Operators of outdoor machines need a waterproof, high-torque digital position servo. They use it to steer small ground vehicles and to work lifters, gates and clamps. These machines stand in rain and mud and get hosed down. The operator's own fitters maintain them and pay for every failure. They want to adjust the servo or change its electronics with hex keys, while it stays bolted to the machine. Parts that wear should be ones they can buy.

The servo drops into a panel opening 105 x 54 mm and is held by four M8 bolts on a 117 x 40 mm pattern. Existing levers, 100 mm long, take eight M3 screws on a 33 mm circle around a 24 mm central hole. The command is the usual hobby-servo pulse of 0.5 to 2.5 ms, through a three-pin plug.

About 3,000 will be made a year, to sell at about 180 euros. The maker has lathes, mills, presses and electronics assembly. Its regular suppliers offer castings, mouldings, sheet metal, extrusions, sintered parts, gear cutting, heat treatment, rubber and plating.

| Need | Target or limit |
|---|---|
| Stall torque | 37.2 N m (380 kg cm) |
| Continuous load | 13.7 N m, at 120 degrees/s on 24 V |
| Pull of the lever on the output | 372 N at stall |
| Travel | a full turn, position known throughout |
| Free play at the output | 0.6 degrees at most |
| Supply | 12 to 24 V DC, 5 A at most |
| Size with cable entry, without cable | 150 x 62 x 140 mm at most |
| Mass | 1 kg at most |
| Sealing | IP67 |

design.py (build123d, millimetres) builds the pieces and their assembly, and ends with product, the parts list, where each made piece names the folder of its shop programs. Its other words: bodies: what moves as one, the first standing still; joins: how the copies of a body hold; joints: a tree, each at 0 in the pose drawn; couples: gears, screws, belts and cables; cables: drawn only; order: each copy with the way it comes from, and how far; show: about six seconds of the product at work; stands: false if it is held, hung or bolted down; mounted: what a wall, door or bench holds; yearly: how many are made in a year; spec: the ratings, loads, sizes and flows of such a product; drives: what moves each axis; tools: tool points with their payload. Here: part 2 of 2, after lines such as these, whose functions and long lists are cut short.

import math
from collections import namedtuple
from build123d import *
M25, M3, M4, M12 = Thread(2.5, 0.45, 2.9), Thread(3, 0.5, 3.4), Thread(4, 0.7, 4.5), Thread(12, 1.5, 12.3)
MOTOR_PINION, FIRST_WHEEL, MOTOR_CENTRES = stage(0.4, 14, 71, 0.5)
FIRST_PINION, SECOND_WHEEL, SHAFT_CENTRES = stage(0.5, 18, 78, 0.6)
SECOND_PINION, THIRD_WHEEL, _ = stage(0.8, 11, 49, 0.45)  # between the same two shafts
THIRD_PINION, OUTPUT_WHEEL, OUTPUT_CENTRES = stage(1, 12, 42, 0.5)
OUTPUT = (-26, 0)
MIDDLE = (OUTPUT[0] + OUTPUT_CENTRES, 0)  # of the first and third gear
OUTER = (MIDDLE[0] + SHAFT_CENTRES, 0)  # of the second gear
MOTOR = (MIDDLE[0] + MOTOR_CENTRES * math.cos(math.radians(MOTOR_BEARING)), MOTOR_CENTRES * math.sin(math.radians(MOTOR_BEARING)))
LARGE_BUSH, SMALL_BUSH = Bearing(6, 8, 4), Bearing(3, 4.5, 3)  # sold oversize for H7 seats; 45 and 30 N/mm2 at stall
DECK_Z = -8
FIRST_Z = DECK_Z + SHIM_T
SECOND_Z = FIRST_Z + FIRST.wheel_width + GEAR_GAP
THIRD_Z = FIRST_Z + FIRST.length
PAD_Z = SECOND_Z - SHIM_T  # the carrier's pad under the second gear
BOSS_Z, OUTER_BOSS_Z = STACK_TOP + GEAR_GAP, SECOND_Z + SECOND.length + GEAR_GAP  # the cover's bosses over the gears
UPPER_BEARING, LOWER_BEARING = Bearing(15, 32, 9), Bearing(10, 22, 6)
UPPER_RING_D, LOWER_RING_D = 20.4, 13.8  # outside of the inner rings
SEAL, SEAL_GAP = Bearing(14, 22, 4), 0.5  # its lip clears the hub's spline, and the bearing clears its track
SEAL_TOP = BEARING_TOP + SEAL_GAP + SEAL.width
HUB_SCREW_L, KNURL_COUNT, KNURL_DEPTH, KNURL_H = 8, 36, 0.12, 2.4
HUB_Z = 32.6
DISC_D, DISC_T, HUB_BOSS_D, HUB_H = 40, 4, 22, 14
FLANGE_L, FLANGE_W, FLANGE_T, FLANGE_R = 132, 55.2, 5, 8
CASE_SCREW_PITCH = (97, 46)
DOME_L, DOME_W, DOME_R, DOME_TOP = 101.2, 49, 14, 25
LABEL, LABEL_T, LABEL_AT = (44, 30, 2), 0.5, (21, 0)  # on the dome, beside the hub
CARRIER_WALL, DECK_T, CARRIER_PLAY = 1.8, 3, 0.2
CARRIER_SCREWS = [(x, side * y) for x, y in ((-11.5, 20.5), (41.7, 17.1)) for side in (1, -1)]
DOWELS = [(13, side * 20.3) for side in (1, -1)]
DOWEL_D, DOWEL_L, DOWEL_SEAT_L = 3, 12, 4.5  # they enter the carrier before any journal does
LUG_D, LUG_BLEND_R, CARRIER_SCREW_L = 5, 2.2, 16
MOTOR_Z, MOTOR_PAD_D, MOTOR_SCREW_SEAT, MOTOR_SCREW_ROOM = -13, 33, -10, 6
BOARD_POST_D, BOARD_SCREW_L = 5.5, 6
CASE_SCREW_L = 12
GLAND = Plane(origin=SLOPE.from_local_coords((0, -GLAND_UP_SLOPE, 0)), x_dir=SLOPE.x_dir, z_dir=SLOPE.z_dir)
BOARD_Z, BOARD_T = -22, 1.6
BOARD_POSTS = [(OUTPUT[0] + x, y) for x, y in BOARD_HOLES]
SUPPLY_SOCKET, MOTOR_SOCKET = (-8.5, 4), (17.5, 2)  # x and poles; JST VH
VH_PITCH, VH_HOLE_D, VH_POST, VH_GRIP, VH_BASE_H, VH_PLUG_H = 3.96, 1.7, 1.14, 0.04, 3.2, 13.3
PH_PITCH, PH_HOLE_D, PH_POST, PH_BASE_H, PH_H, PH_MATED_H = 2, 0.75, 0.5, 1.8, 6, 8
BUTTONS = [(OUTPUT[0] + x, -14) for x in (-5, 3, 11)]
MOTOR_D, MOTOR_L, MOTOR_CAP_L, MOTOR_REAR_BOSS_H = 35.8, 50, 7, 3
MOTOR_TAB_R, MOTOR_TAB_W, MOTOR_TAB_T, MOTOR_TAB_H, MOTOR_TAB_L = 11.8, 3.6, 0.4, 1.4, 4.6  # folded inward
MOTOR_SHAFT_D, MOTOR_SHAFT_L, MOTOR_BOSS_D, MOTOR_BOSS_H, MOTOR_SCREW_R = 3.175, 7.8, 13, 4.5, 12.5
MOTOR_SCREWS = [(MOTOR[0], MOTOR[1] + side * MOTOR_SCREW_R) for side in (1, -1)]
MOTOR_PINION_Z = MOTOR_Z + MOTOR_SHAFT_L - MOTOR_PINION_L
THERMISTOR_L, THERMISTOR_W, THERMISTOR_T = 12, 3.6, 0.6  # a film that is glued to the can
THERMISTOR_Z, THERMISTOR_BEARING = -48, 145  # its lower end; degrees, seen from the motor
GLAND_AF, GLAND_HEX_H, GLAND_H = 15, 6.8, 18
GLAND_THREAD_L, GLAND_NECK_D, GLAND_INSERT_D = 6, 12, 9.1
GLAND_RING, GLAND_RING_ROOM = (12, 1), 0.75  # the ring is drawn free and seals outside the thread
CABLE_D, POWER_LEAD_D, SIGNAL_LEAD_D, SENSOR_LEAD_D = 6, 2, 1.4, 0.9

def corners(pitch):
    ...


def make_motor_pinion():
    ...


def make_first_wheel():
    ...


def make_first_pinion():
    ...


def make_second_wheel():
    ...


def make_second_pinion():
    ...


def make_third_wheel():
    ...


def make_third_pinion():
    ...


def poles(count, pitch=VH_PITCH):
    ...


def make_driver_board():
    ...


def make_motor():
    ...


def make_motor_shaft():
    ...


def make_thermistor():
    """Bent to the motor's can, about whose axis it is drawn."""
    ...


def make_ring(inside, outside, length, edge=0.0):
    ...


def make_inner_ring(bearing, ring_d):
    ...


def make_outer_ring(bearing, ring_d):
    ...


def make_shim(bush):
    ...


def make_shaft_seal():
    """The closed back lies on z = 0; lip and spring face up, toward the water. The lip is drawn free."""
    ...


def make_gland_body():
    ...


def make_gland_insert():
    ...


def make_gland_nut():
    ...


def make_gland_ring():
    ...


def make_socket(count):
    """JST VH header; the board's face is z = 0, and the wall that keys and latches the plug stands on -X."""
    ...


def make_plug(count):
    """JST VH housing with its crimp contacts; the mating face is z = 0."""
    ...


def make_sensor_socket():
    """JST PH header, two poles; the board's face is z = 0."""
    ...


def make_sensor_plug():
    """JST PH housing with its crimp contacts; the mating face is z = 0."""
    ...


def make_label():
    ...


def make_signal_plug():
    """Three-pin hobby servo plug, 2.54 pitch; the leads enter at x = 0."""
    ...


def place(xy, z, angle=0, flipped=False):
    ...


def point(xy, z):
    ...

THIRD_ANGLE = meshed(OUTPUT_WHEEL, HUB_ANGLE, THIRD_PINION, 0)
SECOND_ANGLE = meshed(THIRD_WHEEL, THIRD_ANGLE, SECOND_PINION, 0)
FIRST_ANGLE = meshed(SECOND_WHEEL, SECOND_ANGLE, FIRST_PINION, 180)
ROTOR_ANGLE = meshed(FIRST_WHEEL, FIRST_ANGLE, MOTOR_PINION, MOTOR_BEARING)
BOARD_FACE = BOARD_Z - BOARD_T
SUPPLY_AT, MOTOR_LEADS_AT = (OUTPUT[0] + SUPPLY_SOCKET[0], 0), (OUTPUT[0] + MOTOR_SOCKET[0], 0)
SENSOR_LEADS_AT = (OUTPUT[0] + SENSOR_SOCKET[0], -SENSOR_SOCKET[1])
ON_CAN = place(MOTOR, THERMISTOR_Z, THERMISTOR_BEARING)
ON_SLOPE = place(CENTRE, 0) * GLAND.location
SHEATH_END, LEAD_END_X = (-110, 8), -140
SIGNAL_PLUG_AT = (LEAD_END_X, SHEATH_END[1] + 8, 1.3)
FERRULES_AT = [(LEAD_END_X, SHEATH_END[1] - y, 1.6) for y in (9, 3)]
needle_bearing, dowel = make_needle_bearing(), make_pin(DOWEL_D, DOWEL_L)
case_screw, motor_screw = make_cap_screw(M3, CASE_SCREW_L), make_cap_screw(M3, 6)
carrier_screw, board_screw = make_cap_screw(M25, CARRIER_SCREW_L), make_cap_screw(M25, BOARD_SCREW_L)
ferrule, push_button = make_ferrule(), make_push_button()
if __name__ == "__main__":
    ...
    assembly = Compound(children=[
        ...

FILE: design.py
        place(OUTPUT, BOSS_Z) * make_inner_ring(UPPER_BEARING, UPPER_RING_D),  # Bearing inner ring-1
        place(OUTPUT, BOSS_Z) * make_outer_ring(UPPER_BEARING, UPPER_RING_D),  # Bearing outer ring-1
        place(OUTPUT, DECK_Z - LOWER_BEARING.width) * make_inner_ring(LOWER_BEARING, LOWER_RING_D),  # Lower bearing inner ring-1
        place(OUTPUT, DECK_Z - LOWER_BEARING.width) * make_outer_ring(LOWER_BEARING, LOWER_RING_D),  # Lower bearing outer ring-1
        place(OUTPUT, SEAL_TOP - SEAL.width) * make_shaft_seal(),  # Shaft seal-1
        place(MIDDLE, THIRD_Z, THIRD_ANGLE) * make_third_pinion(),  # Third pinion-1
        place(MIDDLE, THIRD_Z, THIRD_ANGLE) * make_third_wheel(),  # Third wheel-1
        place(OUTER, SECOND_Z, SECOND_ANGLE) * make_second_pinion(),  # Second pinion-1
        place(OUTER, SECOND_Z, SECOND_ANGLE) * make_second_wheel(),  # Second wheel-1
        place(MIDDLE, FIRST_Z, FIRST_ANGLE) * make_first_pinion(),  # First pinion-1
        place(MIDDLE, FIRST_Z, FIRST_ANGLE) * make_first_wheel(),  # First wheel-1
        place(MOTOR, MOTOR_PINION_Z, ROTOR_ANGLE) * make_motor_pinion(),  # Motor pinion-1
        place(MOTOR, MOTOR_Z) * make_motor(),  # Motor-1
        place(MOTOR, MOTOR_Z) * make_motor_shaft(),  # Motor shaft-1
        *[place(xy, MOTOR_SCREW_SEAT) * motor_screw for xy in MOTOR_SCREWS],  # Motor screw
        ON_CAN * make_thermistor(),  # Thermistor-1
        *[place(xy, z) * needle_bearing for xy, z in ((MIDDLE, BOSS_Z), (OUTER, OUTER_BOSS_Z))],  # Needle bearing
        place(MIDDLE, DECK_Z - LARGE_BUSH.width) * make_ring(*LARGE_BUSH, 0.2),  # Large bush-1
        place(OUTER, PAD_Z - SMALL_BUSH.width) * make_ring(*SMALL_BUSH, 0.2),  # Small bush-1
        place(MIDDLE, DECK_Z) * make_shim(LARGE_BUSH),  # Large shim-1
        place(OUTER, PAD_Z) * make_shim(SMALL_BUSH),  # Small shim-1
        *[place(xy, DOWEL_SEAT_L - DOWEL_L) * dowel for xy in DOWELS],  # Dowel
        *[place(xy, DECK_Z - DECK_T, flipped=True) * carrier_screw for xy in CARRIER_SCREWS],  # Carrier screw
        *[place(xy, FLANGE_T) * case_screw for xy in corners(CASE_SCREW_PITCH)],  # Case screw
        place(OUTPUT, BOARD_Z, flipped=True) * make_driver_board(),  # Driver board-1
        *[place(xy, BOARD_FACE, flipped=True) * board_screw for xy in BOARD_POSTS],  # Board screw
        place(SUPPLY_AT, BOARD_FACE, flipped=True) * make_socket(SUPPLY_SOCKET[1]),  # Supply socket-1
        place(SUPPLY_AT, BOARD_FACE - VH_BASE_H, flipped=True) * make_plug(SUPPLY_SOCKET[1]),  # Supply plug-1
        place(MOTOR_LEADS_AT, BOARD_FACE, flipped=True) * make_socket(MOTOR_SOCKET[1]),  # Motor socket-1
        place(MOTOR_LEADS_AT, BOARD_FACE - VH_BASE_H, flipped=True) * make_plug(MOTOR_SOCKET[1]),  # Motor plug-1
        place(SENSOR_LEADS_AT, BOARD_FACE, flipped=True) * make_sensor_socket(),  # Sensor socket-1
        place(SENSOR_LEADS_AT, BOARD_FACE - PH_BASE_H, flipped=True) * make_sensor_plug(),  # Sensor plug-1
        *[place(xy, BOARD_FACE, flipped=True) * push_button for xy in BUTTONS],  # Push button
        ON_SLOPE * make_gland_body(),  # Gland body-1
        ON_SLOPE * make_gland_insert(),  # Gland insert-1
        ON_SLOPE * make_gland_nut(),  # Gland nut-1
        ON_SLOPE * Pos(0, 0, GLAND_RING_ROOM / 2) * make_gland_ring(),  # Gland ring-1
        Location(SIGNAL_PLUG_AT) * make_signal_plug(),  # Signal plug-1
        *[Location(at) * ferrule for at in FERRULES_AT],  # Ferrule
        place(LABEL_AT, DOME_TOP) * make_label(),  # Warning label-1
    ])

UP, DOWN, LEFT, RIGHT = [0, 0, 1], [0, 0, -1], [-1, 0, 0], [1, 0, 0]
OUTWARD, INWARD = list(GLAND.z_dir), list(-GLAND.z_dir)
PLUG_BACK = BOARD_FACE - VH_BASE_H - VH_PLUG_H + 1.5
TAB_Y, TAB_Z = MOTOR_TAB_R - MOTOR_TAB_L / 2, MOTOR_Z - MOTOR_L - MOTOR_TAB_H - POWER_LEAD_D / 2
GEAR_STEEL = "case-hardening steel 16MnCr5"
BUSH_STRIP = "mild steel strip with sintered bronze and PTFE lining"
MOTOR_UNIT = "brushed DC motor 545 with rare-earth magnets, 24 V, 8000 rpm free, rated 0.05 N m and 2 A at 6950 rpm, shaft 3.175 x 7.8"
GLAND_UNIT = "brass cable gland M12 x 1.5, 15 across flats, cable 3 to 6.5 mm, IP68"


def in_gland(across, up, along):
    return list((ON_SLOPE * Pos(across, up, along)).position)


def on_thermistor(across):
    return list((ON_CAN * Pos(MOTOR_D / 2 + THERMISTOR_T, across, 0)).position)


def slack(k):
    """The loop that core k makes beside the motor: with it the case comes off, and the plug is reached, while the gland stays tight."""
    x = -21 + 2.2 * k
    return [(point((x - 1, 7), -44), [0.2, 1, 0]), (point((x, 16), -53), DOWN), (point((x, 2), -61.5), [0, -1, 0]),
            (point((x, -12), -59), [-0.2, -0.7, 0.7]), (point((x - 7, -17 + k), -50), [-1, 0, 0.4]), (point((SUPPLY_AT[0], -12 + 2.5 * k), -46.5), [0, 1, 0.1])]


def made(name, material, finish):
    return {name: {"folder": name.lower().replace(" ", "_"), "material": material, "finish": finish}}


def copies(name, count):
    return [f"{name}-{k + 1}" for k in range(count)]


def put(names, way=None, travel=None):
    return {"put": [names] if isinstance(names, str) else names, **({"from": way, "travel": travel} if way else {})}


def hinge(name, xy, z):
    return {"name": name, "type": "hinge", "on": "housing", "moves": name, "at": point(xy, z), "axis": UP}


def couple(follows, drive, pinion, wheel, between):
    return {"follows": follows, "drive": drive, "ratio": -wheel.count / pinion.count, "between": between}


def lead(d, colour, *through):
    return {"d": d, "finish": f"{colour} plastic", "through": [["housing", at, way] for at, way in through]}


# The cable's cores: diameter, colour, place in the sheath, and the free end outside
CORES = [
    (POWER_LEAD_D, "red", (-1.1, -0.8), FERRULES_AT[0]),
    (POWER_LEAD_D, "black", (-0.1, 1.2), FERRULES_AT[1]),
    (SIGNAL_LEAD_D, "orange", (0.8, -1.2), (LEAD_END_X, SIGNAL_PLUG_AT[1] - 2.54, SIGNAL_PLUG_AT[2])),
    (SIGNAL_LEAD_D, "brown", (1.7, 0.3), (LEAD_END_X, SIGNAL_PLUG_AT[1] + 2.54, SIGNAL_PLUG_AT[2]))]

INNER_RINGS = ["Bearing inner ring-1", "Lower bearing inner ring-1"]
PLUGS = ("Supply", "Motor", "Sensor")

product = {
    "name": "Waterproof high-torque digital servo, 380 kg cm",
    "yearly": 3000,
    "pieces": {
        **made("Gear cover", "aluminium A380", "#0c0d0e gloss paint"),
        **made("Carrier", "aluminium A380", "aluminium"),
        **made("Lower case", "aluminium A380", "white paint"),
        **made("Gasket", "silicone", "#c8321a rubber"),
        **made("Hub", "aluminium 6061-T6", "nickel"),
        **made("Output shaft", "stainless steel 420", "stainless steel"),  # from bar sold as 1.4021 +QT800, yield 600 N/mm2
        **made("Output gear", GEAR_STEEL, "steel"),
        **made("Third pinion", GEAR_STEEL, "steel"),
        **made("Third wheel", GEAR_STEEL, "steel"),
        **made("Second pinion", GEAR_STEEL, "steel"),
        **made("Second wheel", GEAR_STEEL, "steel"),
        **made("First pinion", GEAR_STEEL, "steel"),
        **made("First wheel", GEAR_STEEL, "steel"),
        **made("Motor pinion", "alloy steel 42CrMo4", "steel"),  # tempered tough, since its rim is stretched on the shaft
        **made("Magnet holder", "aluminium 6061-T6", "aluminium"),
        **made("Driver board", "FR4", "green"),
        "Motor": {"bought": MOTOR_UNIT, "material": "steel", "finish": "zinc steel", "grams": 159,
                  "threads": [{"male": False, "d": M3.d, "pitch": M3.pitch, "from": [0, y, 0], "to": [0, y, -3]} for y in (MOTOR_SCREW_R, -MOTOR_SCREW_R)]},
        "Motor shaft": {"bought": MOTOR_UNIT, "material": "steel", "finish": "steel", "grams": 1},
        "Bearing inner ring": {"bought": "BEARING 6002"},
        "Bearing outer ring": {"bought": "BEARING 6002"},
        "Lower bearing inner ring": {"bought": "BEARING 6900"},
        "Lower bearing outer ring": {"bought": "BEARING 6900"},
        "Needle bearing": {"bought": "closed needle bearing BK0609, 6 x 10 x 9", "material": "bearing steel 100Cr6", "finish": "bright steel", "grams": 2.6},
        "Large bush": {"bought": "wrapped composite bush 6 x 8 x 4", "material": BUSH_STRIP, "finish": "tin-plated steel", "grams": 0.66},
        "Small bush": {"bought": "wrapped composite bush 3 x 4.5 x 3", "material": BUSH_STRIP, "finish": "tin-plated steel", "grams": 0.2},
        "Shaft seal": {"bought": "rotary shaft seal 14 x 22 x 4, type A, nbr, stainless spring", "material": "rubber NBR", "finish": "black rubber", "grams": 2},
        "Magnet": {"bought": "MAGNET 6x2.5"},  # magnetised across its diameter
        "Thermistor": {"bought": "film thermistor NTC 10k B3435 with two leads, 125 C", "material": "polyimide", "finish": "#b8741a plastic", "grams": 0.1},
        "Dowel": {"bought": "hardened dowel pin 3 m6 x 12, steel, ISO 8734", "material": "hardened steel, 60 HRC", "finish": "ground steel", "grams": 0.67},
        "Large shim": {"bought": "shim ring 6 x 12 x 0.5, steel, DIN 988", "material": "steel strip, cold rolled", "finish": "steel", "grams": 0.33},
        "Small shim": {"bought": "shim ring 3 x 6 x 0.5, steel, DIN 988", "material": "steel strip, cold rolled", "finish": "steel", "grams": 0.08},
        # All screws go in with medium threadlocker, which joins doesn't list
        "Hub screw": {"bought": f"ISO4762 M4x{HUB_SCREW_L}", "material": "stainless steel A2", "finish": "stainless steel"},
        "Case screw": {"bought": f"ISO4762 M3x{CASE_SCREW_L}", "material": "stainless steel A2", "finish": "blackened steel"},
        "Motor screw": {"bought": "ISO4762 M3x6"},
        "Carrier screw": {"bought": f"ISO4762 M2.5x{CARRIER_SCREW_L}"},
        "Board screw": {"bought": f"ISO4762 M2.5x{BOARD_SCREW_L}"},
        "Supply socket": {"bought": "JST VH header B4P-VH, 4 poles, 10 A", "material": "PA66", "finish": "white plastic", "grams": 1.2},
        "Supply plug": {"bought": "JST VH plug VHR-4N with crimp contacts, 4 poles, 10 A", "material": "PA66", "finish": "white plastic", "grams": 1.8},
        "Motor socket": {"bought": "JST VH header B2P-VH, 2 poles, 10 A", "material": "PA66", "finish": "white plastic", "grams": 0.6},
        "Motor plug": {"bought": "JST VH plug VHR-2N with crimp contacts, 2 poles, 10 A", "material": "PA66", "finish": "white plastic", "grams": 0.9},
        "Sensor socket": {"bought": "JST PH header B2B-PH-K, 2 poles, 2 A", "material": "PA66", "finish": "white plastic", "grams": 0.15},
        "Sensor plug": {"bought": "JST PH plug PHR-2 with crimp contacts, 2 poles, 2 A", "material": "PA66", "finish": "white plastic", "grams": 0.15},
        "Push button": {"bought": "tactile switch 6 x 6 x 7, surface mount", "material": "PA66", "finish": "black plastic", "grams": 0.3},
        "Gland body": {"bought": GLAND_UNIT, "material": "brass", "finish": "nickel-plated", "grams": 11,
                       "threads": [{"male": True, "d": M12.d, "pitch": M12.pitch, "from": [0, 0, 0], "to": [0, 0, -GLAND_THREAD_L]}]},
        "Gland insert": {"bought": GLAND_UNIT, "material": "rubber NBR", "finish": "black rubber", "grams": 0.4},
        "Gland nut": {"bought": GLAND_UNIT, "material": "brass", "finish": "nickel-plated", "grams": 7},
        "Gland ring": {"bought": "ORING 12x1"},
        "Signal plug": {"bought": "hobby servo plug, 3 pins, 2.54 pitch", "material": "PA66", "finish": "black plastic", "grams": 0.5},
        # The label reads: NO BRAKE. EVERY LIFTER NEEDS ITS OWN LOCK OR COUNTERWEIGHT.
        "Warning label": {"bought": "printed label 44 x 30 x 0.5, anodised aluminium, adhesive back", "material": "aluminium", "finish": "#f0c000 paint", "grams": 1.8},
        "Ferrule": {"bought": "wire-end ferrule terminal 1 mm2 x 8, DIN 46228", "material": "copper", "finish": "tin", "grams": 0.15},
    },
    "bodies": {
        "housing": ["Gear cover-1"],
        "output": ["Output shaft-1", "Output gear-1", "Hub-1", "Hub screw-1", "Magnet holder-1", "Magnet-1", *INNER_RINGS],
        "third gear": ["Third pinion-1", "Third wheel-1"],
        "second gear": ["Second pinion-1", "Second wheel-1"],
        "first gear": ["First pinion-1", "First wheel-1"],
        "rotor": ["Motor shaft-1", "Motor pinion-1"],
    },
    "joins": [
        ["Output gear-1", "Output shaft-1", "press"],
        *[[f"{name} wheel-1", f"{name} pinion-1", "press"] for name in ("First", "Second", "Third")],
        ["Motor pinion-1", "Motor shaft-1", "press"],
        ["Hub-1", "Output shaft-1", "press"],
        *[[ring, "Output shaft-1", "press"] for ring in INNER_RINGS],  # on h5 journals, 0.008 tight at most, so the gearbox can be opened
        *[[name, "Carrier-1", "press"] for name in ("Lower bearing outer ring-1", "Large bush-1", "Small bush-1")],
        *[[name, "Gear cover-1", "press"] for name in ("Bearing outer ring-1", *copies("Needle bearing", 2), "Shaft seal-1", *copies("Dowel", 2))],
        ["Magnet holder-1", "Output shaft-1", "glue"],
        ["Magnet-1", "Magnet holder-1", "glue"],
        ["Thermistor-1", "Motor-1", "glue"],
        ["Warning label-1", "Gear cover-1", "glue"],
        *[[f"{name} socket-1", "Driver board-1", "solder"] for name in PLUGS],
        *[[name, "Driver board-1", "solder"] for name in copies("Push button", 3)],
        *[[f"{name} plug-1", f"{name} socket-1", "press"] for name in PLUGS],  # sprung contacts and a latch
    ],
    "joints": [
        {**hinge("output", OUTPUT, HUB_Z), "range": [-180, 180]},
        hinge("third gear", MIDDLE, THIRD_Z),
        hinge("second gear", OUTER, SECOND_Z),
        hinge("first gear", MIDDLE, FIRST_Z),
        hinge("rotor", MOTOR, MOTOR_Z),
    ],
    "couples": [
        couple("third gear", "output", THIRD_PINION, OUTPUT_WHEEL, ["Third pinion-1", "Output gear-1"]),
        couple("second gear", "third gear", SECOND_PINION, THIRD_WHEEL, ["Second pinion-1", "Third wheel-1"]),
        couple("first gear", "second gear", FIRST_PINION, SECOND_WHEEL, ["First pinion-1", "Second wheel-1"]),
        couple("rotor", "first gear", MOTOR_PINION, FIRST_WHEEL, ["Motor pinion-1", "First wheel-1"]),
    ],
    # Meshes, needles and bushes pass 86% in grease. At the 5 A limit the motor gives 0.137 N m: x 342.6 x 0.86 = 40 N m, and 38 with friction 0.11.
    # At 13.7 N m it draws 1.8 A and the output makes 20 rpm. Without power the train can be driven backward.
    # There is no clutch: the lever's travel is set to end short of any hard stop.
    "drives": [{"joint": "output", "by": ["Motor-1", "Motor shaft-1"], "rated": 13.7, "peak": 37.2, "speed": 120, "brake": False}],
    "tools": [{"on": "Hub-1", "at": point(OUTPUT, HUB_Z + DISC_T), "payload_kg": 14}],
    # Rails: 12 to 24 V (30 V at most), 5 A, from the user's supply by the red and black cores to J1, then the fuse and the reverse-polarity FET;
    #   12 V, 3 mA, for the gate drivers, and 5 V, 25 mA, for the controller, the comparators and the sensors, from regulators on the board.
    # Motor: a bridge of four 60 V FETs, switched synchronously by two IR2104; J2 and two 18 AWG leads, soldered to its terminals, reach it.
    #   A shunt in that line reads driving and braking current alike. The controller holds it to 5 A, and comparators open the bridge at 5.2 A without it.
    #   The controller reads the rail, and slows a load that drives it up. Past 30.8 V a comparator shorts the motor; the suppressor takes 2 J of that stop, under 40 V.
    # Motor temperature: the thermistor on the can, by two leads to J3; a comparator opens the bridge above 103 C, and the controller reads it.
    # Command: pulses of 0.5 to 2.5 ms by the orange and brown cores to J1 and the controller's timer input.
    # Encoder: AS5600 on the board, under the magnet, read over I2C; it has no cable.
    # Settings: three push buttons on the board; two shift the lever for the pulse then given, and at the third the controller stores its place.
    # There is no brake, fan or stop button: an emergency stop cuts the supply outside the servo.
    "cables": [
        {"d": CABLE_D, "finish": "black rubber", "through": [
            ["housing", in_gland(0, 0, -GLAND_THREAD_L), OUTWARD], ["housing", in_gland(0, 0, GLAND_H), OUTWARD],
            ["housing", [-55, 5.5, CABLE_D / 2], [-0.9, 0.4, 0]], ["housing", [-72, SHEATH_END[1], CABLE_D / 2], LEFT], ["housing", [*SHEATH_END, CABLE_D / 2], LEFT]]},
        *[lead(d, colour, (in_gland(*core, -GLAND_THREAD_L), INWARD), *slack(k), (point((SUPPLY_AT[0], y), PLUG_BACK), UP))
          for k, ((d, colour, core, _), y) in enumerate(zip(CORES, poles(SUPPLY_SOCKET[1])))],
        *[lead(d, colour, ([SHEATH_END[0], SHEATH_END[1] + core[0], CABLE_D / 2 + core[1]], LEFT), (list(end), LEFT)) for d, colour, core, end in CORES],
        *[lead(POWER_LEAD_D, colour, (point((MOTOR_LEADS_AT[0], y), PLUG_BACK), DOWN), (point((MOTOR_LEADS_AT[0], tab), TAB_Z + 10), DOWN),
               (point((MOTOR_LEADS_AT[0] + 10, tab), TAB_Z), RIGHT), (point((MOTOR[0] - 1, tab), TAB_Z), RIGHT))
          for colour, y, tab in zip(("red", "black"), poles(MOTOR_SOCKET[1]), (MOTOR[1] - TAB_Y, MOTOR[1] + TAB_Y))],
        *[lead(SENSOR_LEAD_D, "white", (point((SENSOR_LEADS_AT[0], SENSOR_LEADS_AT[1] + y), BOARD_FACE - PH_MATED_H), DOWN),
               (point((SENSOR_LEADS_AT[0], SENSOR_LEADS_AT[1] + 3 + y), THERMISTOR_Z - 1), DOWN),
               (point((SENSOR_LEADS_AT[0] + 4.5, SENSOR_LEADS_AT[1] + 1.5 + y), THERMISTOR_Z - 6), [1, -0.3, 0]), (on_thermistor(-y), UP)) for y in poles(2, PH_PITCH)],
    ],
    "order": [
        # The gearbox is built in the cover, which lies on its back
        put("Gear cover-1"),
        put("Shaft seal-1", DOWN, 35),
        put([*copies("Needle bearing", 2), *copies("Dowel", 2)], DOWN, 30),
        # No press force passes through the balls: a sleeve on the inner ring drives the bearing on to the shaft, and one on the outer ring drives both into the cover
        {"group": "output shaft", "steps": [put("Output shaft-1"), put(["Bearing outer ring-1", "Bearing inner ring-1"], UP, 35)]},
        put("@output shaft", DOWN, 55),
        # The gear would hide the outer ring, so it follows; the shaft's end, which stands out of the neck, rests on the anvil
        put("Output gear-1", DOWN, 35),
        # The hub is pressed on while the shaft's foot is still free to take the force
        put("Hub-1", UP, 15),
        put("Hub screw-1", UP, 15),
        put("Magnet holder-1", DOWN, 10),
        put("Magnet-1", DOWN, 10),
        {"group": "third gear", "steps": [put("Third pinion-1"), put("Third wheel-1", DOWN, 20)]},
        put("@third gear", DOWN, 45),
        {"group": "second gear", "steps": [put("Second pinion-1"), put("Second wheel-1", DOWN, 10)]},
        put("@second gear", DOWN, 35),
        {"group": "first gear", "steps": [put("First pinion-1"), put("First wheel-1", DOWN, 10)]},
        put("@first gear", DOWN, 20),
        put(["Large shim-1", "Small shim-1"], DOWN, 20),
        # The rear end of the motor's shaft rests on the anvil while the pinion is pressed on
        {"group": "motor", "steps": [put(["Motor-1", "Motor shaft-1"]), put("Motor pinion-1", UP, 10), put("Thermistor-1", LEFT, 10)]},
        {"group": "carrier", "steps": [put("Carrier-1"), put(["Lower bearing outer ring-1", "Lower bearing inner ring-1"], UP, 20),
                                       put(["Large bush-1", "Small bush-1"], UP, 20), put("@motor", DOWN, 25), put(copies("Motor screw", 2), UP, 20)]},
        put("@carrier", DOWN, 25),
        put(copies("Carrier screw", 4), DOWN, 70),
        {"group": "board", "steps": [put("Driver board-1"), put([*[f"{name} socket-1" for name in PLUGS], *copies("Push button", 3)], DOWN, 10)]},
        put("@board", DOWN, 55),
        put(copies("Board screw", 4), DOWN, 55),
        put(["Motor plug-1", "Sensor plug-1"], DOWN, 45),
        put("Gasket-1", DOWN, 75),
        # The cable is clamped in the gland with 130 mm of its cores inside, and its plugs are crimped on, before the case comes to the servo
        {"group": "gland", "steps": [put(["Gland body-1", "Gland insert-1", "Gland nut-1"]), put("Gland ring-1", INWARD, 10)]},
        {"group": "lower case", "steps": [put("Lower case-1"), put("@gland", OUTWARD, 15)]},
        # With the case beside it, the supply is plugged in, and the servo is set with its push buttons
        put("Supply plug-1", DOWN, 45),
        put("@lower case", DOWN, 70),
        put(copies("Case screw", 4), UP, 55),
        put("Warning label-1", UP, 20),
        put(["Signal plug-1", *copies("Ferrule", 2)], LEFT, 20),
    ],
    "show": [{"move": {"output": 180}, "seconds": 1.6}, {"move": {"output": -180}, "seconds": 3.2}, {"move": {"output": 0}, "seconds": 1.6}],
    "stands": False,
    "mounted": ["Gear cover-1"],
    "spec": {
        "size": [None, FLANGE_W, None],
        "grams": 880,
        "volts": 24, "watts": 120, "ip": 67,
        "loads": [{"joint": "output", "newton_metres": 37.2}, {"on": "Hub-1", "newtons": 372, "way": [0, 1, 0], "at": point(OUTPUT, HUB_Z + DISC_T)}],
    },
}
